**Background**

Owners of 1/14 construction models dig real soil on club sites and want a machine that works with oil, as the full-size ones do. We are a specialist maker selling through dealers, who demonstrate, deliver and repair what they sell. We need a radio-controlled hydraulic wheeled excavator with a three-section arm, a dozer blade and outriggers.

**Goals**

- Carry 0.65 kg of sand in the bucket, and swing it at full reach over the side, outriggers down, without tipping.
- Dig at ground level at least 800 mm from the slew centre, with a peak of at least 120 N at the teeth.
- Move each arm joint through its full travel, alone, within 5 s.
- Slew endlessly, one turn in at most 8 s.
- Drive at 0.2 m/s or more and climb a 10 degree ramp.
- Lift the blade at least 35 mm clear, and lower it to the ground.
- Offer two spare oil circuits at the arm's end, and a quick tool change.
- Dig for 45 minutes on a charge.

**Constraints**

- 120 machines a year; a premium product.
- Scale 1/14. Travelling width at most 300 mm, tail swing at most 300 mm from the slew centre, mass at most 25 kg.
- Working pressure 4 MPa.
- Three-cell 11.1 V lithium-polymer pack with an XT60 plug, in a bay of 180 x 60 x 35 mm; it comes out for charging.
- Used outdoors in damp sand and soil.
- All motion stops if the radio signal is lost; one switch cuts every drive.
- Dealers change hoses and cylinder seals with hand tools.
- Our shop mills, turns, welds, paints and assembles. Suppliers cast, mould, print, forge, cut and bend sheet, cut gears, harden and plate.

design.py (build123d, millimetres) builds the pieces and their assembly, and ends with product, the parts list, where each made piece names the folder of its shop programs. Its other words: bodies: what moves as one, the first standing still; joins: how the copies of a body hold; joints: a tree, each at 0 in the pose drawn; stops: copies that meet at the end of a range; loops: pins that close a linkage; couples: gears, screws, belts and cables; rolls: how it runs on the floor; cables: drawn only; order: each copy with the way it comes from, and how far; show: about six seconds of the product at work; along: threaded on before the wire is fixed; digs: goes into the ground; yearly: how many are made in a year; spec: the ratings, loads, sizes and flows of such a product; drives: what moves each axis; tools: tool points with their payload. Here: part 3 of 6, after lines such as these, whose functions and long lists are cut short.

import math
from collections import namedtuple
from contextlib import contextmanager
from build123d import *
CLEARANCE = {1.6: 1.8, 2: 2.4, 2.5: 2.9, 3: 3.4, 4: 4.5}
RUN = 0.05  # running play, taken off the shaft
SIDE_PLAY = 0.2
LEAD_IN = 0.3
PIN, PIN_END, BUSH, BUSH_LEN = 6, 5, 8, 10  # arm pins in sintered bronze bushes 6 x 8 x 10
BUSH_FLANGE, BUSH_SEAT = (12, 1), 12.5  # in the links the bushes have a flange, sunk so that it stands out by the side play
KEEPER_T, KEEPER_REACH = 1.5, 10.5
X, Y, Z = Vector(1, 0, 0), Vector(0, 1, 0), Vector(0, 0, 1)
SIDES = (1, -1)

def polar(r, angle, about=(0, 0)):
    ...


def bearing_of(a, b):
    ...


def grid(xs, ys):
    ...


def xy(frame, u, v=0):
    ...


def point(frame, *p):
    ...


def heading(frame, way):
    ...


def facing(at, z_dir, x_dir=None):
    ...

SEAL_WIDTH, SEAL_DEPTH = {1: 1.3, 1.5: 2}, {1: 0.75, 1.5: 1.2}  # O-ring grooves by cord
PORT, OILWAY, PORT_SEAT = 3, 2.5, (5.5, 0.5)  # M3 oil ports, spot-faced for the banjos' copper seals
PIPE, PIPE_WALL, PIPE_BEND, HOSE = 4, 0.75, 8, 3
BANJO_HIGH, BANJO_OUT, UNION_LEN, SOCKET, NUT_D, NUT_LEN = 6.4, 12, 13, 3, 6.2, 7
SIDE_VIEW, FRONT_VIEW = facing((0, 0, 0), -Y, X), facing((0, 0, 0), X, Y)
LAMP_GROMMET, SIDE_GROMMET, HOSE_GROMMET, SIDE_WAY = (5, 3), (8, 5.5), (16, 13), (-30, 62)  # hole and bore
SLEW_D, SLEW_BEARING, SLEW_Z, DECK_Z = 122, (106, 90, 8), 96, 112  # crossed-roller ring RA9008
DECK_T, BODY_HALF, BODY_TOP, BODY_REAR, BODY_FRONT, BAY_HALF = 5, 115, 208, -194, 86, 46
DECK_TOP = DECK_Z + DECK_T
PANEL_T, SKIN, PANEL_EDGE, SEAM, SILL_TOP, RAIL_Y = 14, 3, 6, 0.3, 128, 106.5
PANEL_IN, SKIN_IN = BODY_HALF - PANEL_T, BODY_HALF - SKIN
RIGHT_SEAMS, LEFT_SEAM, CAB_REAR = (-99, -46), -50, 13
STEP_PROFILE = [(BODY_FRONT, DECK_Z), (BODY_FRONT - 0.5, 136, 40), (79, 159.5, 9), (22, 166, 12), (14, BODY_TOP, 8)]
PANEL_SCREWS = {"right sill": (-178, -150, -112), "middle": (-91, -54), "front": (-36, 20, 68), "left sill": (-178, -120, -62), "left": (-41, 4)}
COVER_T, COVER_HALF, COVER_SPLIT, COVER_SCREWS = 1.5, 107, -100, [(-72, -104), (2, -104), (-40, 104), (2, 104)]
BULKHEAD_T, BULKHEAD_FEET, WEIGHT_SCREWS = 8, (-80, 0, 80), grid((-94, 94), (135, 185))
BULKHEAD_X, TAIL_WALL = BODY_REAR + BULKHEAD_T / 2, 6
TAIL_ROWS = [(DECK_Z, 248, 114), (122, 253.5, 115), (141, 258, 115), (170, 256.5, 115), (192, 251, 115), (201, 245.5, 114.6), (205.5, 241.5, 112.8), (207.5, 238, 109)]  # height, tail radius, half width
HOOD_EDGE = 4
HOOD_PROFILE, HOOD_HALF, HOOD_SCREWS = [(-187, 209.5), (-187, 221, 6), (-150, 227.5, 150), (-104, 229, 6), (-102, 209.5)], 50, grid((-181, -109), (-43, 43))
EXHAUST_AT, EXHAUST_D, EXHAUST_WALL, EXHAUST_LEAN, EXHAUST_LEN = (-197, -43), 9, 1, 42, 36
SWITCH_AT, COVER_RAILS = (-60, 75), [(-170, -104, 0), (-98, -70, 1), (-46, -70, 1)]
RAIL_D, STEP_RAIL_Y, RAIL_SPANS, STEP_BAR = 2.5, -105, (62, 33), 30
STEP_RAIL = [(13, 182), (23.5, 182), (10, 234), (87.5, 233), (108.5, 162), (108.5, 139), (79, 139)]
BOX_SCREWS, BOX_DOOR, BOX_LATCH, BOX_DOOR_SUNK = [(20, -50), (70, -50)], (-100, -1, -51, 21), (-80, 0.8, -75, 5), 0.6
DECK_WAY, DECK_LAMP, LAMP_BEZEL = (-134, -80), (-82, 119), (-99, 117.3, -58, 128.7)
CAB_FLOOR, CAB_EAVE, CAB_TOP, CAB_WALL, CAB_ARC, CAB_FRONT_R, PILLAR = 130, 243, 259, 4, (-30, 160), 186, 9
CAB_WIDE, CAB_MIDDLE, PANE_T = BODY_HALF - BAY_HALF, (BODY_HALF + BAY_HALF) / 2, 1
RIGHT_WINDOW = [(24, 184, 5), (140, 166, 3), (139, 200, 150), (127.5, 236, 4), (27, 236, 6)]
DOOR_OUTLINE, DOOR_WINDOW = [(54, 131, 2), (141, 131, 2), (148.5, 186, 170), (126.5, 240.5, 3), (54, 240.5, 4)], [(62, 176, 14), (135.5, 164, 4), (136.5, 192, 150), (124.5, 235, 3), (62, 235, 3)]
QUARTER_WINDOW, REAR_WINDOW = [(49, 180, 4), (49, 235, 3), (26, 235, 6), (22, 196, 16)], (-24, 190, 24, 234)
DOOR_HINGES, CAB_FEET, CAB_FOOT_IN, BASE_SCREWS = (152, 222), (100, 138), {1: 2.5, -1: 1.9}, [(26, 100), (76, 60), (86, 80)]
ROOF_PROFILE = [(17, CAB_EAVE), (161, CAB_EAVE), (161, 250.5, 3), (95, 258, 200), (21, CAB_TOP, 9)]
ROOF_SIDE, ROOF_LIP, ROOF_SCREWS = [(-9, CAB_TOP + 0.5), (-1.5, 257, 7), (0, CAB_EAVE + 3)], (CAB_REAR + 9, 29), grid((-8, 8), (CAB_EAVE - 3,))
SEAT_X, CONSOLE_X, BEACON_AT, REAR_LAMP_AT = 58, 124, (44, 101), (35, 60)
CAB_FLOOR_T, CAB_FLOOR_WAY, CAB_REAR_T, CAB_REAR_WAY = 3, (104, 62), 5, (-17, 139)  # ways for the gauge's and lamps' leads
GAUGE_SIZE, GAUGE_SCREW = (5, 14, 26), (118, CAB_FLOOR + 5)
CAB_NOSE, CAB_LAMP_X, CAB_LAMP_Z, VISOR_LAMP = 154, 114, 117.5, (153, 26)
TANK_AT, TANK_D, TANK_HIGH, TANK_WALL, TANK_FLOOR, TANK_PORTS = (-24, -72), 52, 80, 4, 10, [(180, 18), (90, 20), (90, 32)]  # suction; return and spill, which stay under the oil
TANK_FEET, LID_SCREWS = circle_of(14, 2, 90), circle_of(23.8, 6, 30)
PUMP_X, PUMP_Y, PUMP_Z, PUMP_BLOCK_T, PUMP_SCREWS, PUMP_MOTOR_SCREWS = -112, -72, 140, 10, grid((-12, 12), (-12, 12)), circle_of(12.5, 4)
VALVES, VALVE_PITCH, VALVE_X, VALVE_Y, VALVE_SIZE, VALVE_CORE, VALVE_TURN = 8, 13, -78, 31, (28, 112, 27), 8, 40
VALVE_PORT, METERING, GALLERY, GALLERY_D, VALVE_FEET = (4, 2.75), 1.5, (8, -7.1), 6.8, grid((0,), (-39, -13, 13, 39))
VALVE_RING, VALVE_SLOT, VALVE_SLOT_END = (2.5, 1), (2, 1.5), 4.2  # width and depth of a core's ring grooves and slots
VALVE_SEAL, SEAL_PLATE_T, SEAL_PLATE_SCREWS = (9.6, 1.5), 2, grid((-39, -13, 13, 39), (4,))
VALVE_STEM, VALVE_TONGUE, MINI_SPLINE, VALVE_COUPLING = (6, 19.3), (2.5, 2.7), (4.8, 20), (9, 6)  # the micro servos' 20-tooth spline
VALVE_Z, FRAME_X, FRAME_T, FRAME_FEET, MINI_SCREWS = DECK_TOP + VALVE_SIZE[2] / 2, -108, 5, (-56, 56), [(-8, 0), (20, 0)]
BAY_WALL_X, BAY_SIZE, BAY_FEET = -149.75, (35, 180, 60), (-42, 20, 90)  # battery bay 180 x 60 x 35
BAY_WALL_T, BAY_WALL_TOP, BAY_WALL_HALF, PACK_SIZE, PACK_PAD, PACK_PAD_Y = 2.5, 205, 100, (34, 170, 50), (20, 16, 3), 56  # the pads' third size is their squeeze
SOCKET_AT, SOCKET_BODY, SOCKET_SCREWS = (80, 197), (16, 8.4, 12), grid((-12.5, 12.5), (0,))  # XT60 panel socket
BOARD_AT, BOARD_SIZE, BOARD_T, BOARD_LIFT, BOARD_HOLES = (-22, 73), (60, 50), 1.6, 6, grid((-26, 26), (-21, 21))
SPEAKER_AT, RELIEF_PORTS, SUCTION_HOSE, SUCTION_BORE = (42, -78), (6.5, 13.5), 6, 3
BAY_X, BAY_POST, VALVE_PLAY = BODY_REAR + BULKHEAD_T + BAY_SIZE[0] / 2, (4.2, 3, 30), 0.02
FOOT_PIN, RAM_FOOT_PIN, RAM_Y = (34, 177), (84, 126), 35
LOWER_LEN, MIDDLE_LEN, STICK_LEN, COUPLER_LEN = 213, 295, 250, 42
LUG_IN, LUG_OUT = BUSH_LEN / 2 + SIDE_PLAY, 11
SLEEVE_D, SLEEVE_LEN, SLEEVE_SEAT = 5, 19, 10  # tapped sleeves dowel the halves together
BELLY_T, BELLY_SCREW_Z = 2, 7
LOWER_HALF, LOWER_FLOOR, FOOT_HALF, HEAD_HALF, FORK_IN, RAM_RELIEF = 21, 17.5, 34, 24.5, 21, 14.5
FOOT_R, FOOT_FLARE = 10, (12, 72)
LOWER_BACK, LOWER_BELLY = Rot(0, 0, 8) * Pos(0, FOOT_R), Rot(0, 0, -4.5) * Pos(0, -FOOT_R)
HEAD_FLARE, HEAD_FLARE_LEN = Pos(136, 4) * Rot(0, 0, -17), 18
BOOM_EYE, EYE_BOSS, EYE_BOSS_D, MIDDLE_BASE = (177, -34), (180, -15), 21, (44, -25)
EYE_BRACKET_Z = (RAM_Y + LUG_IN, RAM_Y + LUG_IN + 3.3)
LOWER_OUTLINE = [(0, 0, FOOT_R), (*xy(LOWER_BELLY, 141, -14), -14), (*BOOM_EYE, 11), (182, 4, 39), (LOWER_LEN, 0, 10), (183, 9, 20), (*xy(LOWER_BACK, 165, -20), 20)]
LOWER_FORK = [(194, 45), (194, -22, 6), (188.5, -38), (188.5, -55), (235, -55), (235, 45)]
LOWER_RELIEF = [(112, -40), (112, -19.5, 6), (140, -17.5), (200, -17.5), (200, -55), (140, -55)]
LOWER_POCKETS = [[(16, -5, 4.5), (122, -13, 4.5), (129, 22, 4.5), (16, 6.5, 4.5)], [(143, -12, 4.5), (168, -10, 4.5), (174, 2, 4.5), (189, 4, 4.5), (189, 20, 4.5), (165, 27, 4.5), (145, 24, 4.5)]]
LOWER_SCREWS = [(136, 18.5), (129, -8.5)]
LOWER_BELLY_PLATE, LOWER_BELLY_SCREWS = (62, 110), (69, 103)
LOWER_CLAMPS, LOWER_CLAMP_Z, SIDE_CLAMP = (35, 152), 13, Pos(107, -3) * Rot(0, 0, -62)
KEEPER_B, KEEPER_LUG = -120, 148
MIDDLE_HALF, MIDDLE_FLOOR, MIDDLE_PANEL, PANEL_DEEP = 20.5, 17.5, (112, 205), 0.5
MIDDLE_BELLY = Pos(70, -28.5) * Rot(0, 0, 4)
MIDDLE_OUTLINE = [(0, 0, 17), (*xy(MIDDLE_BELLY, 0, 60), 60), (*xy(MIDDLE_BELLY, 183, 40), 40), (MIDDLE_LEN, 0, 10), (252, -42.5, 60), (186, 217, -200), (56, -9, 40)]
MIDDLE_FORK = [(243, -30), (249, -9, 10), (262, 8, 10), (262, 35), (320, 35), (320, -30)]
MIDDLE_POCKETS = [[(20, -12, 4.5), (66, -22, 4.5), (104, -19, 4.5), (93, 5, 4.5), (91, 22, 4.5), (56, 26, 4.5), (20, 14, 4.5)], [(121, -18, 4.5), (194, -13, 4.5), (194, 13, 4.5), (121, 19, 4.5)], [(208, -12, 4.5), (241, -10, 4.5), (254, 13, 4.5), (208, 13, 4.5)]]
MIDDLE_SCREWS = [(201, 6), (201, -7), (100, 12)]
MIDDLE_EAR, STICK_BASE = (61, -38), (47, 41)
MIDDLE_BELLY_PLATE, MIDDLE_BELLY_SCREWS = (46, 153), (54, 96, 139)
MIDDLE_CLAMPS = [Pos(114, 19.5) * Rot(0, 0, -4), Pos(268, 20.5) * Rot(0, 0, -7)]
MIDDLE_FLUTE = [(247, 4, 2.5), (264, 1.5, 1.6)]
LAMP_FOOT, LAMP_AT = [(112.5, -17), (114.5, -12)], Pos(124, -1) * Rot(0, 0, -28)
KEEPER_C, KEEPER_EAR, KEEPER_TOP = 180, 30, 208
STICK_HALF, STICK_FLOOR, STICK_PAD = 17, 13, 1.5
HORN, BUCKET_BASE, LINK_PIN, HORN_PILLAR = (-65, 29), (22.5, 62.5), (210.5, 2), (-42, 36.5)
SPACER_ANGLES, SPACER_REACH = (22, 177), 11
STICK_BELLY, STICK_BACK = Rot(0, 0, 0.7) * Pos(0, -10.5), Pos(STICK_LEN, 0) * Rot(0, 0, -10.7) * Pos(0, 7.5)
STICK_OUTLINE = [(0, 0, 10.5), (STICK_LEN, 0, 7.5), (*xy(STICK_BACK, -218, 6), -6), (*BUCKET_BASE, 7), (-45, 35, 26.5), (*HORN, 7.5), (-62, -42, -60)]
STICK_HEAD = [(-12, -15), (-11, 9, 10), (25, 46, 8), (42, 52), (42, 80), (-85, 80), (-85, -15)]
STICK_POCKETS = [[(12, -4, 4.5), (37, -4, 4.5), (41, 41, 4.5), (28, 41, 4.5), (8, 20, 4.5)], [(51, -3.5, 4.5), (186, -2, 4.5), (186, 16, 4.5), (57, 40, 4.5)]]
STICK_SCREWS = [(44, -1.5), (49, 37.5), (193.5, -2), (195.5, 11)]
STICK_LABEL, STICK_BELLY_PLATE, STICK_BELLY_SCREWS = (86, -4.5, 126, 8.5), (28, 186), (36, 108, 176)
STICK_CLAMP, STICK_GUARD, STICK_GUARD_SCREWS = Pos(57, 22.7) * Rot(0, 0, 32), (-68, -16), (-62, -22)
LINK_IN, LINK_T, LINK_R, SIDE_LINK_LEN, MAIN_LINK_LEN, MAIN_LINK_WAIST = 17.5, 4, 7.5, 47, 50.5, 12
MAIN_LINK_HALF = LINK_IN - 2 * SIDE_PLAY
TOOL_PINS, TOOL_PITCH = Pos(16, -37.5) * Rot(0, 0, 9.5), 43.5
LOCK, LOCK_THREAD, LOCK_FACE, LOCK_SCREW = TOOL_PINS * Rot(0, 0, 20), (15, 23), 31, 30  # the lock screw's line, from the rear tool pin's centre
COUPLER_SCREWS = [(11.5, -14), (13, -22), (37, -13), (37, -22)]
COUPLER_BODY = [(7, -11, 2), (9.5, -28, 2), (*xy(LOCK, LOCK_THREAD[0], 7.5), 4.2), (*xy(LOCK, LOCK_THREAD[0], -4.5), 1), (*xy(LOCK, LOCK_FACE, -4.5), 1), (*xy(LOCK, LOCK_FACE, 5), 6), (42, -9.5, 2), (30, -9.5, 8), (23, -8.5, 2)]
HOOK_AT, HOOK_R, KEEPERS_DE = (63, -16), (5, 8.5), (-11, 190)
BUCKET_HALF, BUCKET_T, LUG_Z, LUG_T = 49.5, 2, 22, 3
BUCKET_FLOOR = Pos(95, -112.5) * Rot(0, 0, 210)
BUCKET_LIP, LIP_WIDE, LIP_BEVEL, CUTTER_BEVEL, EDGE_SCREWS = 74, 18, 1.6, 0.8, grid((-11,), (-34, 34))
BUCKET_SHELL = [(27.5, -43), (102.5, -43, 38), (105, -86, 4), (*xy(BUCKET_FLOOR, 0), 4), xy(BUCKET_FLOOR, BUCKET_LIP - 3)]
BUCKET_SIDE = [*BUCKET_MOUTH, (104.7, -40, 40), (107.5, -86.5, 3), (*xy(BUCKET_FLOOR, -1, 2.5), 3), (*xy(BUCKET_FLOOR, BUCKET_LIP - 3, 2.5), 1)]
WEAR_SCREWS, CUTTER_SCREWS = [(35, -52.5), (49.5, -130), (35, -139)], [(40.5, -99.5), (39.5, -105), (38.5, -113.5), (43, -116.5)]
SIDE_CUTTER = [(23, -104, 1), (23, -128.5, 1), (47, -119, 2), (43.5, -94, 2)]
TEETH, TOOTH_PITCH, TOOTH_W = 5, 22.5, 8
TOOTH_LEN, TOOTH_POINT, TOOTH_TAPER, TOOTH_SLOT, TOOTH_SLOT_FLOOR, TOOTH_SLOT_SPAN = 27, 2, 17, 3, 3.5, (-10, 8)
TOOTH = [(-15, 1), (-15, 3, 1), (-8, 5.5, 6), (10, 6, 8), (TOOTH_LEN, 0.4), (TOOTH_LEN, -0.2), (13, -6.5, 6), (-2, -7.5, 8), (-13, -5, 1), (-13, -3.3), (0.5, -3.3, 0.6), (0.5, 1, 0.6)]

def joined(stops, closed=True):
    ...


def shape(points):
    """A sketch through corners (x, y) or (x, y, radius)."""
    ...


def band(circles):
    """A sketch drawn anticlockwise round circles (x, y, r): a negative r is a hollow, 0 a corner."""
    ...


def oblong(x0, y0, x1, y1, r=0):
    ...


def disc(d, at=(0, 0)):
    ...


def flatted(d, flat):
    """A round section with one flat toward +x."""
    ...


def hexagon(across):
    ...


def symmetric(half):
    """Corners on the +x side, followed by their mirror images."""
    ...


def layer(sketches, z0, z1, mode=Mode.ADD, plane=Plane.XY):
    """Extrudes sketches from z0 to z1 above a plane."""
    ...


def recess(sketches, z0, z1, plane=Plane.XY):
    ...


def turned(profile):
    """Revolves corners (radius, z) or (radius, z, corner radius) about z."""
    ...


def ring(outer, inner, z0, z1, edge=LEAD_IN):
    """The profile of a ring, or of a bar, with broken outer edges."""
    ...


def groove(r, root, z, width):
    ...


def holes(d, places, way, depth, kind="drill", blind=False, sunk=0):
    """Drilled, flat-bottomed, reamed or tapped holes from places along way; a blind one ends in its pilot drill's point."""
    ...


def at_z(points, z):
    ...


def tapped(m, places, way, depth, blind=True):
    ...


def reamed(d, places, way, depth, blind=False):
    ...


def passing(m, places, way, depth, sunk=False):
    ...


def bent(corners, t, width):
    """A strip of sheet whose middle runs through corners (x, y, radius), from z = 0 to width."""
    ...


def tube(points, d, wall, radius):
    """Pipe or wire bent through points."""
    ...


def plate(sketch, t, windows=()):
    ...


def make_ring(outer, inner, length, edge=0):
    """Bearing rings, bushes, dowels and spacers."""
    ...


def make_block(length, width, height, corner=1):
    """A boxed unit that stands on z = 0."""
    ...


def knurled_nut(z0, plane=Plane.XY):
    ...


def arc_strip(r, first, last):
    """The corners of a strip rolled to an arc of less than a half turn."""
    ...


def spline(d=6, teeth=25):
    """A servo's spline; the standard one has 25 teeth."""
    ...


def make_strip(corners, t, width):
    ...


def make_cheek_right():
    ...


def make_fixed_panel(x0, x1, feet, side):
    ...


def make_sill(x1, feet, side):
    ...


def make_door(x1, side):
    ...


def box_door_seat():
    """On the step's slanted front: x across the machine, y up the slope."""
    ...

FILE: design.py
def make_front_box():
    """The step beside the boom and the wall behind it; it houses the speaker."""
    with BuildPart() as box:
        layer(shape([(BODY_FRONT, DECK_TOP), *STEP_PROFILE[1:], (4, BODY_TOP), (4, DECK_TOP)]), BAY_HALF, PANEL_IN)
        recess(shape([(-10, 100), (81, 100), (81, 135, 30), (75, 156, 8.5), (19, 162, 15), (11, 204.5, 8.5), (-10, 204.5)]), BAY_HALF + 8, PANEL_IN)
        split(bisect_by=Plane(SIDE_VIEW.inverse() * box_door_seat()), keep=Keep.BOTTOM)
        tapped(3, [(x, DECK_TOP, -y) for x, y in BOX_SCREWS], Y, 6)
        holes(3, [(BODY_FRONT, DECK_LAMP[1] + 4, -DECK_LAMP[0])], -X, 5.5)
    return box.part


def make_bulkhead():
    with BuildPart() as wall:
        plate(oblong(0.2 - PANEL_IN, DECK_TOP, PANEL_IN - 0.2, BODY_TOP), BULKHEAD_T, [oblong(u - 36, 130, u + 36, 196, 8) for u in (-44, 44)])
        passing(4, at_z(WEIGHT_SCREWS, BULKHEAD_T), -Z, BULKHEAD_T, sunk=True)
        tapped(3, [(y, DECK_TOP, BULKHEAD_T / 2) for y in BULKHEAD_FEET], Y, 6)
        tapped(2.5, [(side * 80, BODY_TOP, BULKHEAD_T / 2) for side in SIDES], -Y, 5.5)
    return wall.part


def tail_section(radius, half, front):
    """The counterweight from above: an arc about the slew axis, with round corners and drafted sides."""
    corner_y = half - 0.8 - 14
    corner = (-math.sqrt((radius - 14) ** 2 - corner_y ** 2), corner_y)
    angle = bearing_of((0, 0), corner)
    arc = lambda side: [Vector(x, side * y) for x, y in (polar(14, a, corner) for a in (91.2, (91.2 + angle) / 2, angle))]
    ends = [Vector(front, side * half) for side in SIDES]
    return joined([(ends[0], None, ends[0]), tuple(arc(1)), (arc(1)[2], Vector(-radius, 0), arc(-1)[2]), tuple(reversed(arc(-1))), (ends[1], None, ends[1])])


def tail_hollow():
    low, high = TAIL_ROWS[0][0], TAIL_ROWS[-1][0]
    room = lambda x, inset: Plane.YZ.offset(x).location * oblong(inset - 86, low + TAIL_WALL + inset, 86 - inset, high - TAIL_WALL - inset, 14)
    with BuildPart() as hollow:  # cored out behind the bulkhead
        loft([room(BODY_REAR + 4, -0.2), room(BODY_REAR - 66, 2.2)])
        layer(disc(2 * (TAIL_ROWS[4][1] - TAIL_WALL)), low, high, Mode.INTERSECT)
        fillet([e for e in hollow.edges() if max(v.X for v in e.vertices()) < BODY_REAR - 10], 4)
    return hollow.part


def make_counterweight(stock=0):
    """Grey iron, hollow toward the front; stock is the allowance on its machined face."""
    front, low, high, draft, hollow = BODY_REAR + stock, TAIL_ROWS[0][0], TAIL_ROWS[-1][0], 1.6, tail_hollow()
    with BuildPart() as weight:
        add(Solid.make_loft([Pos(0, 0, z) * tail_section(radius, half, front) for z, radius, half in TAIL_ROWS]))
        recess([shape([(front, low - 1), (front, low), (front - 70, low + draft), (front - 70, low - 1)]), shape([(front, high + 1), (front, high), (front - 70, high - draft), (front - 70, high + 1)])], -120, 120, Plane.XZ)
        add(hollow, mode=Mode.SUBTRACT)
        if not stock:
            tapped(4, [(BODY_REAR, y, z) for y, z in WEIGHT_SCREWS], -X, 9.5)
    return weight.part


def rail_feet(on_cover):
    return [(x + u, y) for x, y, cover in COVER_RAILS if cover == on_cover for u in (0, RAIL_SPANS[cover])]


def make_battery_cover():
    with BuildPart() as cover:
        plate(shape([(COVER_SPLIT - SEAM, -COVER_HALF), (COVER_SPLIT - SEAM, COVER_HALF), (-196, COVER_HALF, 4), (-214, 50, 10), (-214, -50, 10), (-196, -COVER_HALF, 4)]), COVER_T, [oblong(-172, -36, -116, 36, 6)])
        passing(2.5, at_z(grid([BULKHEAD_X], (-80, 80)) + HOOD_SCREWS, COVER_T), -Z, COVER_T)
        holes(RAIL_D + 0.1, at_z(rail_feet(0), COVER_T), -Z, COVER_T)
    return cover.part


def make_top_cover():
    outline = [(COVER_SPLIT, -COVER_HALF), (7, -COVER_HALF, 2), (7, -BAY_HALF, 2), (-8, -BAY_HALF, 4), (-8, BAY_HALF, 4), (11, BAY_HALF, 2), (11, COVER_HALF, 2), (COVER_SPLIT, COVER_HALF)]
    with BuildPart() as cover:
        plate(shape(outline), COVER_T, [Pos(*SWITCH_AT) * oblong(-9.6, -6.45, 9.6, 6.45), *(oblong(-88 + 7 * k, -30, -85 + 7 * k, 30, 1.4) for k in range(6))])
        passing(2.5, at_z(COVER_SCREWS, COVER_T), -Z, COVER_T)
        holes(RAIL_D + 0.1, at_z(rail_feet(1), COVER_T), -Z, COVER_T)
    return cover.part


def make_hood():
    low = HOOD_PROFILE[0][1]
    with BuildPart() as hood:
        layer(shape(HOOD_PROFILE), -HOOD_HALF, HOOD_HALF, plane=Plane.XZ)
        fillet([e for e in hood.edges() if abs(abs(e.center().Y) - HOOD_HALF) < 0.01 and e.center().Z > low + 0.1], HOOD_EDGE)
        recess(oblong(-175, -44, -115, 44, 6), low, low + 9)
        recess([oblong(x, low + 2.5, x + 9, low + 11, 1.6) for x in range(-170, -115, 12)], -HOOD_HALF, 1 - HOOD_HALF, Plane.XZ)
        tapped(2.5, at_z(HOOD_SCREWS, low), Z, 5.5)
    return hood.part


def make_exhaust():
    """z runs up the pipe; its foot is mitred to stand on the cover."""
    with BuildPart() as pipe:
        turned(ring(EXHAUST_D, EXHAUST_D - 2 * EXHAUST_WALL, -8, EXHAUST_LEN, 0))
        split(bisect_by=Plane((0, 0, 0), z_dir=(math.sin(math.radians(EXHAUST_LEAN)), 0, math.cos(math.radians(EXHAUST_LEAN)))))
    return pipe.part


def make_rail(points, d=RAIL_D):
    with BuildPart() as rail:
        tube(at_z(points, 0), d, 0, 1.2 * d)
    return rail.part


def make_grab_rail(span):
    return make_rail([(0, 0), (0, 7), (span, 7), (span, 0)])


def make_rocker():
    with BuildPart() as switch:
        layer(oblong(-9.5, -6.35, 9.5, 6.35), -11, 0)
        layer(oblong(-3.9, -2.4, 3.9, 2.4), -17.1, -11)
        layer(oblong(-10.5, -7.5, 10.5, 7.5), 0, 2)
        layer(shape([(-8.3, 2), (8.3, 2), (8.3, 5.1), (-8.3, 3)]), -5, 5, plane=Plane.XZ)
    return switch.part

# ---- Cab
def on_arc(r, z):
    return CAB_ARC[0] + math.sqrt(r * r - (z - CAB_ARC[1]) ** 2), z


def arc_band(inner, outer, low, high):
    ends = lambda r: [Vector(*on_arc(r, z)) for z in (low, (low + high) / 2, high)]
    return Face(joined([tuple(ends(outer)), tuple(reversed(ends(inner)))]))


def grown(points, by):
    return Face(shape(points).outer_wire().offset_2d(by))


def make_cab_base():
    with BuildPart() as base:
        layer(shape([(CAB_REAR, BAY_HALF), (CAB_NOSE, BAY_HALF, 3), (CAB_NOSE, BODY_HALF, 3), (CAB_REAR, BODY_HALF)]), DECK_Z, CAB_FLOOR)
        recess(oblong(0, BAY_HALF - 8, 93.3, SKIN_IN, 4.3), DECK_Z, DECK_TOP)
        recess([oblong(33, 55, 71, 106, 5), oblong(98, 54, 146, 107, 5)], DECK_Z, CAB_FLOOR - CAB_FLOOR_T)
        tapped(3, at_z(BASE_SCREWS, DECK_TOP), Z, 6)
        passing(2, at_z(grid(CAB_FEET, wall_lines()), CAB_FLOOR), -Z, CAB_FLOOR - DECK_Z)
        holes(LAMP_GROMMET[0], [(*CAB_FLOOR_WAY, CAB_FLOOR)], -Z, CAB_FLOOR_T)
        holes(3, [(CAB_NOSE, CAB_MIDDLE, CAB_LAMP_Z + 4)], -X, CAB_NOSE - 146)
        holes(3, [(CAB_LAMP_X, BAY_HALF, CAB_LAMP_Z + 4)], Y, 8)
    return base.part


def wall_lines():
    return BAY_HALF + CAB_WALL + 1 - CAB_FOOT_IN[1], BODY_HALF - CAB_WALL - 1 + CAB_FOOT_IN[-1]


def make_cab_wall(side):
    """side 1 stands beside the boom; the other has the door's rebate and a quarter window. z = 0 is the inner face."""
    rear = [(Vector(*p), None, Vector(*p)) for p in [(17, CAB_EAVE), (CAB_REAR, 215), (CAB_REAR, CAB_FLOOR)]]
    outline = Face(joined([tuple(Vector(*on_arc(CAB_FRONT_R - PILLAR, z)) for z in (CAB_FLOOR, CAB_ARC[1], CAB_EAVE)), *rear]))
    window, t = RIGHT_WINDOW if side > 0 else QUARTER_WINDOW, CAB_WALL + 1
    with BuildPart() as wall:
        plate(outline, t, [shape(window)] + [grown(DOOR_WINDOW, 2.2)] * (side < 0))
        recess(grown(window, 2), 0, PANE_T)
        if side < 0:
            recess(grown(DOOR_OUTLINE, 0.5), t - 1.2, t)
            tapped(2, [(58, z, t - 1.2) for z in DOOR_HINGES], -Z, t - 1.2, blind=False)
        else:
            recess([oblong(98, z, 141, z + 1.6, 0.8) for z in (141, 155)], t - 0.4, t)
            passing(2, [(*GAUGE_SCREW, t)], -Z, t)
        tapped(2, [(x, CAB_FLOOR, CAB_FOOT_IN[side]) for x in CAB_FEET], Y, 5)
        passing(2, [(CAB_REAR + 6.5, z, t) for z in (140, 178)], -Z, t, sunk=True)
    return wall.part if side > 0 else mirrored(wall.part)


def make_cab_door():
    with BuildPart() as door:
        plate(shape(DOOR_OUTLINE), 1.5, [shape(DOOR_WINDOW), oblong(118, 147, 131, 150, 1.2)])
        passing(2, [(58, z, 1.5) for z in DOOR_HINGES], -Z, 1.5)
    return door.part


def make_cab_rear_wall():
    half, t = CAB_WIDE / 2 - CAB_WALL - 1, CAB_REAR_T
    with BuildPart() as wall:
        plate(oblong(-half, CAB_FLOOR, half, CAB_EAVE), t, [oblong(*REAR_WINDOW, 5), disc(SIDE_GROMMET[0], CAB_REAR_WAY)])
        for side in SIDES:
            tapped(2, [(side * half, z, t / 2) for z in (140, 178)], -side * X, 4)
        passing(2, at_z(ROOF_SCREWS, t), -Z, t)
    return wall.part


def make_cab_roof():
    with BuildPart() as roof:
        layer(shape(ROOF_PROFILE), -CAB_WIDE / 2, CAB_WIDE / 2, plane=Plane.XZ)
        recess([Pos(side * CAB_WIDE / 2, 0) * shape([(side * u, *rest) for u, *rest in [(0, 262), (ROOF_SIDE[0][0], 262), *ROOF_SIDE]]) for side in SIDES], 0, 170, Plane.YZ)
        layer(oblong(ROOF_LIP[0], -12, ROOF_LIP[1], 12, 1), CAB_EAVE - 6, CAB_EAVE)
        recess(oblong(ROOF_LIP[1], -26, 122, 26, 6.5), CAB_EAVE, CAB_EAVE + 9)
        holes(2, [(x, y - CAB_MIDDLE, CAB_EAVE + 9) for x, y in (BEACON_AT, REAR_LAMP_AT)], Z, CAB_TOP - CAB_EAVE - 9)
        tapped(2, [(ROOF_LIP[0], y, z) for y, z in ROOF_SCREWS], X, ROOF_LIP[1] - ROOF_LIP[0], blind=False)
    return roof.part


def make_cab_front():
    """The curved windscreen frame with its cross bars and wiper."""
    half, inner = CAB_WIDE / 2, CAB_FRONT_R - PILLAR
    with BuildPart() as frame:
        layer(arc_band(inner, CAB_FRONT_R, CAB_FLOOR, CAB_EAVE), -half, half)
        recess(arc_band(inner - 1, CAB_FRONT_R - 3, CAB_FLOOR - 1, CAB_EAVE + 1), 4 - half, half - 4)
        recess([oblong(100, low, 170, high) for low, high in ((138, 176), (179.5, 237))], 6 - half, half - 6)
        layer(arc_band(CAB_FRONT_R - 2.5, CAB_FRONT_R - 0.5, 196, 238), -11, -9)
        holes(2, [(CAB_NOSE, CAB_EAVE - 2, side * VISOR_LAMP[1]) for side in SIDES], -X, 25)
        holes(2.1, [(on_arc(CAB_FRONT_R, z)[0] + 1, z, 2.2 - half) for z in (136, 228)], -X, 7, blind=True)
    return frame.part


def make_windscreen():
    r = CAB_FRONT_R - 3 - PANE_T / 2
    first, last = (bearing_of(CAB_ARC, on_arc(r, z)) for z in (CAB_FLOOR + 4, CAB_EAVE - 4))
    return make_strip([(x + CAB_ARC[0], z + CAB_ARC[1], *bend) for x, z, *bend in arc_strip(r, first, last)], PANE_T, CAB_WIDE - 8.6)


def cab_rail_line():
    return [(on_arc(CAB_FRONT_R, 136)[0] - 5, 136), (161, 136), (163, 175), (158, 212), (152, 228), (on_arc(CAB_FRONT_R, 228)[0] - 5, 228)]


def make_mirror():
    """Its arm clips on the grab rail, which runs along z at the origin."""
    with BuildPart() as glass:
        layer(band([(0, 0, 2.6), (0, 13, 2)]), -2, 2)
        recess([disc(2.1), oblong(-0.9, -3, 0.9, 0)], -2, 2)
        layer(disc(4, (0, 13)), -18, 0)
        layer(oblong(-3, 8, 0.5, 19, 1.2), -32, -6)
    return glass.part


def make_seat():
    with BuildPart() as seat:
        layer(oblong(-14, -14, 16, 14, 3), 0, 20)
        layer(shape([(-17, 20, 2), (22, 20, 3), (22, 29, 4), (-11, 28, 4), (-17, 66, 3), (-25, 65, 3)]), -17, 17, plane=Plane.XZ)
        layer(shape([(-23, 62), (-18, 62), (-17, 80, 3), (-25, 80, 3)]), -9, 9, plane=Plane.XZ)
        for side in SIDES:
            layer(oblong(-14, side * 21 - 5, 24, side * 21 + 5, 3), 18, 35)
            layer(disc(2.5, (20, side * 21)), 35, 42)
            layer(disc(4.5, (20, side * 21)), 42, 50)
        recess(oblong(-11, -11, 13, 11, 2), 0, 22)
    return seat.part


def make_steering_column():
    wheel = Pos(-4, 0, 46) * Rot(0, -28, 0)
    with BuildPart() as column:
        layer(oblong(-8, -16, 12, 16, 2), 0, 2)
        layer(shape([(3, 2), (11, 2), (1, 44), (-6, 42)]), -3.5, 3.5, plane=Plane.XZ)
        add([wheel * Solid.make_torus(12, 1.3), wheel * Pos(-2, -12, -1) * Solid.make_box(4, 24, 2), wheel * Pos(0, 0, -6) * Solid.make_cylinder(3, 7.5)])
    return column.part


def make_beacon():
    with BuildPart() as beacon:
        turned([(0, 0), (5.5, 0), (5.5, 3), (4.8, 3), (4.5, 13, 3), (0, 13)])
    return beacon.part


# ---- Oil supply
def make_tank():
    r, bore = TANK_D / 2 + 0.5, TANK_D / 2 - TANK_WALL - 1
    with BuildPart() as tank:
        turned([(0, 0), (r, 0), (r, TANK_HIGH), (bore + LEAD_IN, TANK_HIGH), (bore, TANK_HIGH - 1), (bore, TANK_FLOOR), (0, TANK_FLOOR)])
        tapped(3, at_z(TANK_FEET, 0), Z, 6)
        tapped(2, at_z(LID_SCREWS, TANK_HIGH), -Z, 5)
        for angle, z in TANK_PORTS:
            tapped(5, [(*polar(r, angle), z)], Vector(*polar(-1, angle)), r - bore + 0.3, blind=False)
    return tank.part


def make_tank_lid():
    r, plug = TANK_D / 2 + 0.5, TANK_D / 2 - TANK_WALL - 1 - RUN
    with BuildPart() as lid:
        turned([(0, -5), (plug - LEAD_IN, -5), (plug, -4.5), *groove(plug, plug + RUN - SEAL_DEPTH[1.5], -2.5, SEAL_WIDTH[1.5]), (plug, 0), (r, 0), (r, 2.7), (r - LEAD_IN, 3), (0, 3)])
        passing(2, at_z(LID_SCREWS, 3), -Z, 3)
        tapped(8, [(0, 0, 3)], -Z, 8, blind=False)
    return lid.part


def make_m8_part(body_d, length, hexed=10, bore=0):
    """Plugs, nipples and sensors with an M8 stud."""
    with BuildPart() as part:
        layer(disc(8), -5, 0)
        layer(hexagon(hexed), 0, 3.5)
        if length:
            layer(disc(body_d), 3.5, 3.5 + length)
        if bore:
            recess(disc(bore), -5, 3.5 + length)
    return part.part


def make_suction_nipple():
    """The wide bore keeps the pump from drawing a vacuum on cold oil."""
    with BuildPart() as nipple:
        layer(disc(5), -3, 0)
        layer(hexagon(7), 0, 2.5)
        layer(disc(SUCTION_HOSE + 1.5), 2.5, 2.5 + NUT_LEN)
        recess(disc(SUCTION_BORE), -3, 2.5 + NUT_LEN)
    return nipple.part


def make_relief_valve():
    """Stands in the pump's outlet; pressure leaves along +y, what it spills along +x."""
    with BuildPart() as valve:
        layer(disc(5), -3, 0)
        layer(oblong(-6, -6, 6, 6, 1), 0, 20)
        layer(hexagon(8), 20, 26)
        for way, z in zip((Y, X), RELIEF_PORTS):
            knurled_nut(6, Plane((0, 0, z), z_dir=way))
    return valve.part


def make_pump_block():
    low = DECK_TOP - PUMP_Z
    with BuildPart() as block:
        plate(shape(symmetric([(21, low), (21, 14, 2), (14, 21, 2)])), PUMP_BLOCK_T, [disc(14)])
        passing(3, at_z(PUMP_MOTOR_SCREWS, PUMP_BLOCK_T), -Z, PUMP_BLOCK_T, sunk=True)
        tapped(3, at_z(PUMP_SCREWS, PUMP_BLOCK_T), -Z, PUMP_BLOCK_T, blind=False)
        tapped(3, [(side * 15, low, PUMP_BLOCK_T / 2) for side in SIDES], Y, 6)
    return block.part


def make_pump_motor():
    with BuildPart() as motor:
        turned([(0, -35), (8, -35), (17.5, -31), (17.5, -7), (16, -6.5), (16, -6), (17.5, -5.5), (17.5, 0), (2.5, 0), (2.5, 8), (0, 8)])
        recess(oblong(1.5, -3, 3, 3), 2, 8)
        tapped(3, at_z(PUMP_MOTOR_SCREWS, 0), -Z, 6.5, blind=False)
    return motor.part


def make_pump():
    with BuildPart() as pump:
        layer(oblong(-15.5, -15.5, 15.5, 15.5, 3.5), 0, 24)
        layer(disc(13.9), -2, 0)
        layer(disc(10), -8, -2)
        recess(flatted(5, 1.5), -8, -2)
        passing(3, at_z(PUMP_SCREWS, 24), -Z, 24)
        tapped(5, [(0, 15.5, 12)], -Y, 5, blind=False)
        tapped(5, [(0, -5, 24)], -Z, 5, blind=False)
    return pump.part


def valve_lines():
    return [(k - (VALVES - 1) / 2) * VALVE_PITCH for k in range(VALVES)]


def make_valve_block():
    """Pressure and return gallery lie side by side under the cores, each section's two ports on top; the seals sit in the faces, where no port's edge meets them."""
    (wide, long, high), (seat, deep) = (v / 2 for v in VALVE_SIZE), VALVE_SEAL
    with BuildPart() as block:
        layer(oblong(-wide, -long, wide, long, 1), -high, high)
        for side in SIDES:
            mouths = [(end * GALLERY[0], side * long, GALLERY[1]) for end in SIDES]
            holes(GALLERY_D, mouths, -side * Y, long)
            tapped(8, mouths, -side * Y, 7)
            holes(seat, [(side * wide, y, 0) for y in valve_lines()], -side * X, deep, "flat", blind=True)
            tapped(2, [(side * wide, y, z) for y, z in SEAL_PLATE_SCREWS], -side * X, 4.7)
        ports = [(side * VALVE_PORT[0], y + side * VALVE_PORT[1], high) for y in valve_lines() for side in SIDES]
        tapped(PORT, ports, -Z, 4)
        holes(METERING, at_z(ports, high - 5), -Z, high - 6.5, blind=True)
        reamed(VALVE_CORE, [(-wide, y, 0) for y in valve_lines()], X, 2 * wide)
        tapped(3, at_z(VALVE_FEET, -high), Z, 6)
    return block.part


def valve_slots():
    """Each slot's side of the core and its ends: two from the pressure groove and two from the return groove."""
    return [(side * way, end * GALLERY[0], -end * VALVE_SLOT_END) for way, end in ((Y, -1), (X, 1)) for side in SIDES]


def make_valve_core():
    """Opposed slots balance the oil's push, and join each port to pressure or return; in the middle position the lands shut both."""
    r, end, (stem, reach), (width, deep) = (VALVE_CORE - VALVE_PLAY) / 2, VALVE_SIZE[0] / 2 - RUN, VALVE_STEM, VALVE_SLOT
    rings = [p for side in (-1, 1) for p in groove(r, VALVE_CORE / 2 - VALVE_RING[1], side * GALLERY[0], VALVE_RING[0])]
    with BuildPart() as core:
        turned([(0, -reach), (stem / 2, -reach), (stem / 2, -end), (r - LEAD_IN, -end), (r, LEAD_IN - end), *rings, (r, end - LEAD_IN), (r - LEAD_IN, end), (0, end)])
        for way, start, stop in valve_slots():
            recess(band([(start, 0, width / 2), (stop, 0, width / 2)]), r - deep, r + 1, Plane((0, 0, 0), x_dir=Z, z_dir=way))
        recess([oblong(-stem, side * VALVE_TONGUE[0] / 2, stem, side * stem) for side in SIDES], -reach, VALVE_TONGUE[1] - reach)
    return core.part


def make_seal_plate():
    """Holds a row of seals in their seats and the cores in their bores."""
    long = VALVE_SIZE[1] / 2 - 1
    return make_screwed_plate(oblong(-long, -7.5, long, 9.5, 2), SEAL_PLATE_T, 2, SEAL_PLATE_SCREWS, [disc(VALVE_STEM[0] + 0.4, (y, 0)) for y in valve_lines()])


def make_valve_coupling():
    """Goes on the servo's spline at the tooth that shuts the valve; its slot takes the core's tongue with play."""
    (d, length), slot = VALVE_COUPLING, VALVE_TONGUE[0] / 2 + 0.1
    with BuildPart() as coupling:
        turned(ring(d, 0, 0, length))
        recess(spline(*MINI_SPLINE), 0, length)
        recess(oblong(-d, -slot, d, slot), length - VALVE_TONGUE[1], length)
    return coupling.part


def make_valve_output():
    with BuildPart() as output:
        layer(spline(*MINI_SPLINE), -4.8, 3.2)
    return output.part


def make_servo_frame():
    reach = VALVES * VALVE_PITCH / 2
    with BuildPart() as frame:
        plate(oblong(-60, DECK_TOP, 60, VALVE_Z + 25, 1), FRAME_T, [oblong(-reach, VALVE_Z - 5.7, reach, VALVE_Z + 17.7, 0.5)])
        tapped(2, [(y, VALVE_Z + u, FRAME_T) for y in valve_lines() for u, _ in MINI_SCREWS], -Z, FRAME_T, blind=False)
        tapped(3, [(y, DECK_TOP, FRAME_T / 2) for y in FRAME_FEET], Y, 6)
    return frame.part


def bay_wall_window():
    """Height on the wall and place across it of the hole for the pack's plug."""
    return Pos(SOCKET_AT[1], BAY_WALL_HALF - SOCKET_AT[0]) * oblong(-SOCKET_BODY[1] / 2 - 0.3, -SOCKET_BODY[0] / 2 - 0.3, SOCKET_BODY[1] / 2 + 0.3, SOCKET_BODY[0] / 2 + 0.3, 0.5)


def make_bay_wall():
    t, foot = BAY_WALL_T, DECK_TOP + BAY_WALL_T / 2
    with BuildPart() as wall:
        bent([(BAY_WALL_X, BAY_WALL_TOP), (BAY_WALL_X, foot, 1.5 * t), (BAY_WALL_X + 12, foot)], t, 2 * BAY_WALL_HALF)
        recess(bay_wall_window(), BAY_WALL_X - t, BAY_WALL_X + t, Plane.YZ)
        passing(3, [(BAY_WALL_X + 7, DECK_TOP + t, BAY_WALL_HALF - y) for y in BAY_FEET], -Y, t)
        passing(2.5, [(BAY_WALL_X - t / 2, SOCKET_AT[1], BAY_WALL_HALF - SOCKET_AT[0] + u) for u, _ in SOCKET_SCREWS], X, t, sunk=True)
    return wall.part


def make_battery_socket():
    """Its flange lies on the wall at z = 0, with two threaded inserts."""
    wide, high, deep = SOCKET_BODY
    with BuildPart() as socket:
        layer(oblong(-16, -5.5, 16, 5.5, 3), 0, 3.5)
        layer(oblong(-wide / 2, -high / 2, wide / 2, high / 2, 1), 3.5, deep)
        recess(oblong(1.2 - wide / 2, 1.2 - high / 2, wide / 2 - 1.2, high / 2 - 1.2, 0.5), 0, 7)
        tapped(2.5, at_z(SOCKET_SCREWS, 0), Z, 3.5, blind=False)
    return socket.part


def make_battery_plug():
    wide, high, _ = SOCKET_BODY
    with BuildPart() as plug:
        layer(oblong(-wide / 2, -high / 2, wide / 2, high / 2, 1), -12, 0)
        layer(oblong(1.2 - wide / 2, 1.2 - high / 2, wide / 2 - 1.2, high / 2 - 1.2, 0.5), 0, 7)
    return plug.part


def make_pack_pad():
    """Foam under the battery cover that presses the pack on the deck."""
    wide, long, squeeze = PACK_PAD
    return make_block(wide, long, BODY_TOP - DECK_TOP - PACK_SIZE[2] + squeeze, 0)


def make_power_board():
    return make_plate(oblong(-BOARD_SIZE[0] / 2, -BOARD_SIZE[1] / 2, BOARD_SIZE[0] / 2, BOARD_SIZE[1] / 2, 2), BOARD_T, [disc(3.2, p) for p in BOARD_HOLES])


def make_cheek_left():
    return mirrored(make_cheek_right())


def make_cab_wall_right():
    return make_cab_wall(1)


def make_cab_wall_left():
    return make_cab_wall(-1)


def make_side_pane():
    return make_plate(grown(RIGHT_WINDOW, 1.7), PANE_T)


def make_quarter_pane():
    return make_plate(grown(QUARTER_WINDOW, 1.7), PANE_T)


def make_door_pane():
    return make_plate(grown(DOOR_WINDOW, 1.9), PANE_T)


def make_rear_pane():
    return make_plate(oblong(*(v + 2 * side for v, side in zip(REAR_WINDOW, (-1, -1, 1, 1))), 6), PANE_T)


def make_door_hinge():
    return make_screwed_plate(oblong(-7, -3, 3, 3, 1), 1.5, 2, [(0, 0)])


def make_cab_rail():
    return make_rail(cab_rail_line(), 2)


def make_step_rail():
    return make_rail(STEP_RAIL)


def make_step_rail_bar():
    return make_ring(RAIL_D, 0, STEP_BAR)


def make_long_grab_rail():
    return make_grab_rail(RAIL_SPANS[0])


def make_short_grab_rail():
    return make_grab_rail(RAIL_SPANS[1])


def make_box_door():
    return make_plate(oblong(*BOX_DOOR, 2), 1, [oblong(*BOX_LATCH, 0.8)])


def make_lamp_bezel():
    return make_plate(oblong(*LAMP_BEZEL, 1), 1, [Pos(*DECK_LAMP) * oblong(-6.7, -0.2, 6.7, 8.2, 1.6)])


def make_right_sill():
    return make_sill(RIGHT_SEAMS[0], PANEL_SCREWS["right sill"], 1)


def make_left_sill():
    return make_sill(LEFT_SEAM, PANEL_SCREWS["left sill"], -1)


def make_middle_panel():
    return make_fixed_panel(*RIGHT_SEAMS, PANEL_SCREWS["middle"], 1)


def make_left_panel():
    return make_fixed_panel(LEFT_SEAM, CAB_REAR, PANEL_SCREWS["left"], -1)


def make_right_door():
    return make_door(RIGHT_SEAMS[0], 1)


def make_left_door():
    return make_door(LEFT_SEAM, -1)


# ---- Arm: each link is two milled halves, dowelled by tapped sleeves and tied by a belly plate
def mirrored(part):
    return mirror(part, about=Plane.XY)


def half_screws(points, outside):
    reamed(SLEEVE_D, at_z(points, 0), Z, SLEEVE_SEAT, blind=True)
    passing(3, at_z(points, outside), -Z, outside - SLEEVE_SEAT, sunk=True)


def bush_seats(points, face, depth=0):
    """Spot faces for the flanges and chamfered bores, from the face at that z inward; without a depth, the bores are reamed from the other face."""
    way, sunk = Z * -math.copysign(1, face), BUSH_FLANGE[1] - SIDE_PLAY
    holes(BUSH_SEAT, at_z(points, face), way, sunk, "flat", blind=True)
    d, deep, kind = (BUSH, depth - sunk, "ream") if depth else (BUSH - 1, 1, "drill")
    holes(d, at_z(points, face + way.Z * sunk), way, deep, kind, sunk=BUSH + 2 * LEAD_IN)


def belly_rebate(frame, span, stations, floor):
    recess(frame * oblong(span[0] - 2, -4, span[1] + 2, BELLY_T, 2), 0, floor)
    tapped(2, [point(frame, u, BELLY_T, BELLY_SCREW_Z) for u in stations], heading(frame, Y), 6.8)


def make_lower_boom_right():
    lug = band([(20, -8, 0), (*MIDDLE_BASE, 7.5), (53.5, -8, 0)])
    with BuildPart() as half:
        layer(band(LOWER_OUTLINE), 0, FOOT_HALF)
        recess(shape([(FOOT_FLARE[0], FOOT_HALF), (FOOT_FLARE[1], LOWER_HALF), (240, LOWER_HALF), (240, 40), (FOOT_FLARE[0], 40)]), -60, 60, Plane.XZ)
        head = Plane(HEAD_FLARE.position, x_dir=heading(HEAD_FLARE, X), z_dir=heading(HEAD_FLARE, -Y))
        add((Solid.extrude(head.offset(-70).location * shape([(0, LOWER_HALF), (110, LOWER_HALF), (110, HEAD_HALF), (HEAD_FLARE_LEN, HEAD_HALF)]), head.z_dir * 140) & Solid.extrude(band(LOWER_OUTLINE), Z * FOOT_HALF)))
        layer(disc(15, BOOM_EYE), HEAD_HALF, RAM_Y - LUG_IN)
        layer(lug, LUG_IN, LUG_OUT)
        recess(shape(LOWER_FORK), 0, FORK_IN)
        recess(shape(LOWER_RELIEF), 0, RAM_RELIEF)
        recess([shape(p) for p in LOWER_POCKETS], 0, LOWER_FLOOR)
        belly_rebate(LOWER_BELLY, LOWER_BELLY_PLATE, LOWER_BELLY_SCREWS, LOWER_FLOOR)
        half_screws(LOWER_SCREWS, LOWER_HALF)
        bush_seats([(0, 0)], FOOT_HALF, FOOT_HALF)
        reamed(PIN, [(LOWER_LEN, 0, HEAD_HALF)], -Z, HEAD_HALF - FORK_IN)
        reamed(PIN, [(*BOOM_EYE, RAM_Y - LUG_IN)], -Z, RAM_Y - LUG_IN - RAM_RELIEF)
        reamed(PIN, [(*MIDDLE_BASE, LUG_OUT)], -Z, LUG_OUT - LUG_IN)
        tapped(2, [(*polar(KEEPER_REACH, KEEPER_B, (LOWER_LEN, 0)), HEAD_HALF)], -Z, HEAD_HALF - FORK_IN, blind=False)
        tapped(2, [(*polar(KEEPER_REACH, KEEPER_LUG, MIDDLE_BASE), LUG_OUT)], -Z, LUG_OUT - LUG_IN, blind=False)
        tapped(2, [(*polar(8, bearing_of(EYE_BOSS, BOOM_EYE), EYE_BOSS), HEAD_HALF)], -Z, HEAD_HALF - RAM_RELIEF, blind=False)
        tapped(2, [(*xy(SIDE_CLAMP, 0), LOWER_HALF)], -Z, LOWER_HALF - LOWER_FLOOR, blind=False)
        tapped(2, [point(LOWER_BACK, u, 0, LOWER_CLAMP_Z) for u in LOWER_CLAMPS], heading(LOWER_BACK, -Y), 7.5)
    return half.part


def make_middle_boom_right():
    ear = band([(22, -16, 0), (*MIDDLE_EAR, 10.5), (108, -22, 0)])
    lug = band([(57.5, 26, 0), (*STICK_BASE, 7), (10, 15, 0)])
    with BuildPart() as half:
        layer(band(MIDDLE_OUTLINE), 0, MIDDLE_HALF)
        layer([ear, lug], LUG_IN, LUG_OUT)
        layer(MIDDLE_CLAMPS[1] * oblong(-3.5, -9, 3.5, 8, 2), MIDDLE_FLOOR, MIDDLE_HALF)
        recess(shape(MIDDLE_FORK), 0, MIDDLE_FLOOR)
        recess([shape(p) for p in MIDDLE_POCKETS], 0, MIDDLE_FLOOR - PANEL_DEEP)
        recess([oblong(MIDDLE_PANEL[0] + 8, -40, MIDDLE_PANEL[1], 40), band(MIDDLE_FLUTE)], MIDDLE_HALF - PANEL_DEEP, MIDDLE_HALF)
        belly_rebate(MIDDLE_BELLY, MIDDLE_BELLY_PLATE, MIDDLE_BELLY_SCREWS, MIDDLE_FLOOR - PANEL_DEEP)
        half_screws(MIDDLE_SCREWS[:2], MIDDLE_HALF - PANEL_DEEP)
        half_screws(MIDDLE_SCREWS[2:], MIDDLE_HALF)
        bush_seats([(0, 0)], MIDDLE_HALF, MIDDLE_HALF)
        reamed(PIN, [(MIDDLE_LEN, 0, MIDDLE_HALF)], -Z, MIDDLE_HALF - MIDDLE_FLOOR)
        reamed(PIN, at_z([MIDDLE_EAR, STICK_BASE], LUG_OUT), -Z, LUG_OUT - LUG_IN)
        tapped(2, at_z([polar(KEEPER_REACH, KEEPER_EAR, MIDDLE_EAR), polar(KEEPER_REACH, KEEPER_TOP, STICK_BASE)], LUG_OUT), -Z, LUG_OUT - LUG_IN, blind=False)
        tapped(2, at_z([polar(KEEPER_REACH, KEEPER_C, (MIDDLE_LEN, 0)), xy(MIDDLE_CLAMPS[1], 0)], MIDDLE_HALF), -Z, MIDDLE_HALF - MIDDLE_FLOOR, blind=False)
        tapped(2, at_z([xy(MIDDLE_CLAMPS[0], 0), *LAMP_FOOT], MIDDLE_HALF), -Z, 5)
    return half.part


def make_stick_right():
    with BuildPart() as half:
        layer(band(STICK_OUTLINE), 0, STICK_HALF)
        layer(STICK_CLAMP * oblong(-3, -8, 3, 8, 1), STICK_HALF, STICK_HALF + STICK_PAD)
        recess(shape(STICK_HEAD), 0, STICK_FLOOR)
        recess([shape(p) for p in STICK_POCKETS], 0, STICK_FLOOR)
        recess(oblong(*STICK_LABEL, 2), STICK_HALF - 0.3, STICK_HALF)
        belly_rebate(STICK_BELLY, STICK_BELLY_PLATE, STICK_BELLY_SCREWS, STICK_FLOOR)
        half_screws(STICK_SCREWS, STICK_HALF)
        passing(3, [(*HORN_PILLAR, STICK_HALF)], -Z, STICK_HALF - STICK_FLOOR, sunk=True)
        bush_seats([(0, 0), LINK_PIN, (STICK_LEN, 0)], STICK_HALF, STICK_HALF)
        reamed(PIN, at_z([HORN, BUCKET_BASE], STICK_HALF), -Z, STICK_HALF - STICK_FLOOR)
        passing(2, at_z([polar(SPACER_REACH, a, p) for a, p in zip(SPACER_ANGLES, (HORN, BUCKET_BASE))], STICK_HALF), -Z, STICK_HALF - STICK_FLOOR)
        holes(1.5, [(HORN[0], HORN[1] + 12, STICK_HALF)], -Z, STICK_HALF - STICK_FLOOR)
        tapped(2, [(*xy(STICK_CLAMP, 0), STICK_HALF + STICK_PAD)], -Z, STICK_HALF + STICK_PAD - STICK_FLOOR, blind=False)
        tapped(2, [point(STICK_BACK, u, 0, BELLY_SCREW_Z) for u in STICK_GUARD_SCREWS], heading(STICK_BACK, -Y), 4.7)
    return half.part


def make_belly_plate(span, stations, half_width):
    with BuildPart() as belly:
        plate(oblong(span[0], 0.1 - half_width, span[1], half_width - 0.1), BELLY_T)
        passing(2, at_z(grid(stations, (-BELLY_SCREW_Z, BELLY_SCREW_Z)), BELLY_T), -Z, BELLY_T, sunk=True)
    return belly.part


def make_sleeve():
    with BuildPart() as sleeve:
        turned(ring(SLEEVE_D - RUN, 0, -SLEEVE_LEN / 2, SLEEVE_LEN / 2))
        for side in SIDES:
            tapped(3, [(0, 0, side * SLEEVE_LEN / 2)], -side * Z, SLEEVE_LEN / 2, blind=False)
    return sleeve.part


def make_eye_spacer():
    """Centres a cylinder's eye between the stick's horns; a set screw holds the pin."""
    t = STICK_FLOOR - LUG_IN
    with BuildPart() as spacer:
        plate(band([(0, 0, 6.5), (SPACER_REACH, 0, 3)]), t)
        reamed(PIN, [(0, 0, t)], -Z, t)
        tapped(2, [(SPACER_REACH, 0, t)], -Z, t, blind=False)
        tapped(3, [(0, 6.5, t / 2)], -Y, 13, blind=False)
    return spacer.part


def make_eye_bracket():
    """The teardrop outside a boom cylinder's eye; z = 0 on the boom's head."""
    reach, (low, high) = math.dist(EYE_BOSS, BOOM_EYE), (z - HEAD_HALF for z in EYE_BRACKET_Z)
    with BuildPart() as bracket:
        layer(disc(EYE_BOSS_D), 0, low)
        layer(band([(0, 0, EYE_BOSS_D / 2 + 0.5), (reach, 0, 8)]), low, high)
        recess(disc(14, (-1.5, 0)), high - 2, high)
        recess(disc(PIN, (reach, 0)), low, low + 1.5)
        passing(3, [(reach, 0, high)], -Z, high - low - 1.5)
        passing(2, [(8, 0, high)], -Z, high)
    return bracket.part


def make_eye_pin():
    end = EYE_BRACKET_Z[0] + 1.5 - RAM_RELIEF
    with BuildPart() as pin:
        turned(ring(PIN - RUN, 0, 0, end))
        tapped(3, [(0, 0, end)], -Z, 7.5)
    return pin.part

def make_side_link():
    with BuildPart() as link:
        plate(band([(0, 0, LINK_R), (11, -12.5, -8), (SIDE_LINK_LEN - 11, -12.5, -8), (SIDE_LINK_LEN, 0, LINK_R), (SIDE_LINK_LEN - 11, 12.5, -8), (11, 12.5, -8)]), LINK_T)
        reamed(PIN_END, at_z([(0, 0), (SIDE_LINK_LEN, 0)], LINK_T), -Z, LINK_T)
    return link.part


def make_main_link():
    """Forked round the bucket cylinder's eye at x = 0."""
    half, far = MAIN_LINK_HALF, MAIN_LINK_LEN
    with BuildPart() as link:
        layer([disc(2 * LINK_R), disc(2 * LINK_R, (far, 0))], -half, half)
        neck = math.sqrt((LINK_R + 4.2) ** 2 - 9.7 ** 2)
        layer(band([(0, 0, LINK_R), (neck, -9.7, -4.199), (far - neck, -9.7, -4.199), (far, 0, LINK_R), (far - neck, 9.7, -4.199), (neck, 9.7, -4.199)]), -MAIN_LINK_WAIST, MAIN_LINK_WAIST)
        recess([oblong(-12, -LUG_IN, 12.5, LUG_IN, 3.2), oblong(17, -3.5, far - 11, 3.5, 3.2)], -LINK_R, LINK_R, Plane.XZ)
        bush_seats([(0, 0), (far, 0)], half, 2 * half)
        bush_seats([(0, 0), (far, 0)], -half)
    return link.part


def make_coupler_plate():
    """Two jaws open forward on the tool's cross pins; a lifting hook stands at the front."""
    jaw, wall = PIN / 2 + 0.1, 8
    jaws = [TOOL_PINS * band([(u, 0, jaw), (u + 16, 0, jaw)]) for u in (0, TOOL_PITCH)]
    hook = lambda u: [(*xy(TOOL_PINS, u - wall, -wall), wall - 0.5), (*xy(TOOL_PINS, u + 5, -wall), 1)]
    lower = [(2, -10), *hook(0), xy(TOOL_PINS, 6, jaw), (*xy(TOOL_PINS, TOOL_PITCH - wall - 3, jaw), 4), *hook(TOOL_PITCH), (*xy(TOOL_PINS, TOOL_PITCH + 6.5, 6), 1), (58, -20), (54, -14), (46, -6)]
    with BuildPart() as side:
        layer([band([(0, 0, 9), (6, -16, 6), (44, -16, 8), (COUPLER_LEN, 0, 8.5), (21, 45, -40)]), shape(lower), disc(2 * HOOK_R[1], HOOK_AT)], 0, LINK_T)
        recess([*jaws, band([(*HOOK_AT, HOOK_R[0]), (HOOK_AT[0] - 5, HOOK_AT[1] + 4.5, 3.6)])], 0, LINK_T)
        reamed(PIN, at_z([(0, 0), (COUPLER_LEN, 0)], LINK_T), -Z, LINK_T)
        tapped(2, at_z([polar(KEEPER_REACH, a, (u, 0)) for a, u in zip(KEEPERS_DE, (0, COUPLER_LEN))], LINK_T), -Z, LINK_T, blind=False)
        passing(2.5, at_z(COUPLER_SCREWS, LINK_T), -Z, LINK_T)
    return side.part


def lock_seat():
    return LOCK * facing(((PIN - RUN) / 2 + LOCK_SCREW, 0, 0), X)


def make_coupler_body():
    """Spaces the plates; its lock screw pushes the tool's rear pin to the end of its jaw, and so takes the digging force end on."""
    mouth, way = point(LOCK, LOCK_FACE, 0), heading(LOCK, -X)
    with BuildPart() as body:
        layer(shape(COUPLER_BODY), -LINK_IN, LINK_IN)
        for side in SIDES:
            tapped(2.5, at_z(COUPLER_SCREWS, side * LINK_IN), -side * Z, 6)
        holes(CLEARANCE[4], [mouth], way, LOCK_FACE - LOCK_THREAD[1], blind=True)
        tapped(4, [mouth], way, LOCK_FACE - LOCK_THREAD[0], blind=False)
    return body.part


def make_bucket_shell():
    with BuildPart() as shell:
        bent(BUCKET_SHELL, BUCKET_T, 2 * BUCKET_HALF)
        tapped(2, [point(BUCKET_FLOOR, BUCKET_LIP + u, -BUCKET_T / 2, BUCKET_HALF + v) for u, v in EDGE_SCREWS], heading(BUCKET_FLOOR, Y), BUCKET_T, blind=False)
    return shell.part


def make_bucket_side():
    with BuildPart() as side:
        plate(shape(BUCKET_SIDE), BUCKET_T)
        tapped(2, at_z(WEAR_SCREWS + CUTTER_SCREWS, BUCKET_T), -Z, BUCKET_T, blind=False)
    return side.part


def make_screwed_plate(sketch, t, m, points, windows=()):
    with BuildPart() as part:
        plate(sketch, t, windows)
        passing(m, at_z(points, t), -Z, t)
    return part.part


def make_plate(sketch, t, windows=()):
    with BuildPart() as part:
        plate(sketch, t, windows)
    return part.part


def make_cutting_edge():
    """Slides into the teeth's slots from behind; two screws hold it on top of the floor."""
    with BuildPart() as edge:
        plate(oblong(-LIP_WIDE, 0.3 - BUCKET_HALF, 0, BUCKET_HALF - 0.3), BUCKET_T)
        recess(shape([(-LIP_BEVEL, 0), (0, 0), (0, LIP_BEVEL)]), -BUCKET_HALF, BUCKET_HALF, Plane.XZ)
        passing(2, at_z(EDGE_SCREWS, BUCKET_T), -Z, BUCKET_T, sunk=True)
    return edge.part


def make_side_cutter():
    front = SIDE_CUTTER[0][0]
    with BuildPart() as cutter:
        plate(shape(SIDE_CUTTER), BUCKET_T)
        recess([shape([(front, z), (front + CUTTER_BEVEL, z), (front, abs(z - CUTTER_BEVEL))]) for z in (0, BUCKET_T)], 90, 140, Plane.XZ)
        passing(2, at_z(CUTTER_SCREWS, BUCKET_T), -Z, BUCKET_T)
    return cutter.part


def make_tooth():
    """Ground to a point from both flanks, with a groove along its back."""
    aside = (TOOTH_W - TOOTH_POINT) / 2
    start = TOOTH_LEN - aside / math.tan(math.radians(TOOTH_TAPER))
    with BuildPart() as tooth:
        plate(shape(TOOTH), TOOTH_W)
        recess([shape([(start, z), (TOOTH_LEN, z), (TOOTH_LEN, abs(z - aside))]) for z in (0, TOOTH_W)], -10, 10, Plane.XZ)
        recess(band([(u, TOOTH_W / 2, TOOTH_SLOT / 2) for u in TOOTH_SLOT_SPAN]), -10, -TOOTH_SLOT_FLOOR, Plane.XZ)
    return tooth.part


def make_bucket_lug():
    top = BUCKET_SHELL[0][1] + BUCKET_T / 2
    with BuildPart() as lug:
        plate(band([(*xy(TOOL_PINS, 0), 5.5), (BUCKET_SHELL[0][0], top, 0), (65, top, 0), (*xy(TOOL_PINS, TOOL_PITCH), 6), (33, -8, -27)]), LUG_T)
        reamed(PIN, at_z([xy(TOOL_PINS, u) for u in (0, TOOL_PITCH)], LUG_T), -Z, LUG_T)
    return lug.part


def make_pipe(points, bend=PIPE_BEND):
    with BuildPart() as pipe:
        tube(points, PIPE, PIPE_WALL, bend)
    return pipe.part


def flat(points):
    return at_z(points, 0)


def flipped(points):
    return [(x, y, -z) for x, y, z in points]


def make_nut():
    with BuildPart() as nut:  # ISO 4032 M2
        plate(hexagon(4), 1.6, [disc(2)])
    return nut.part
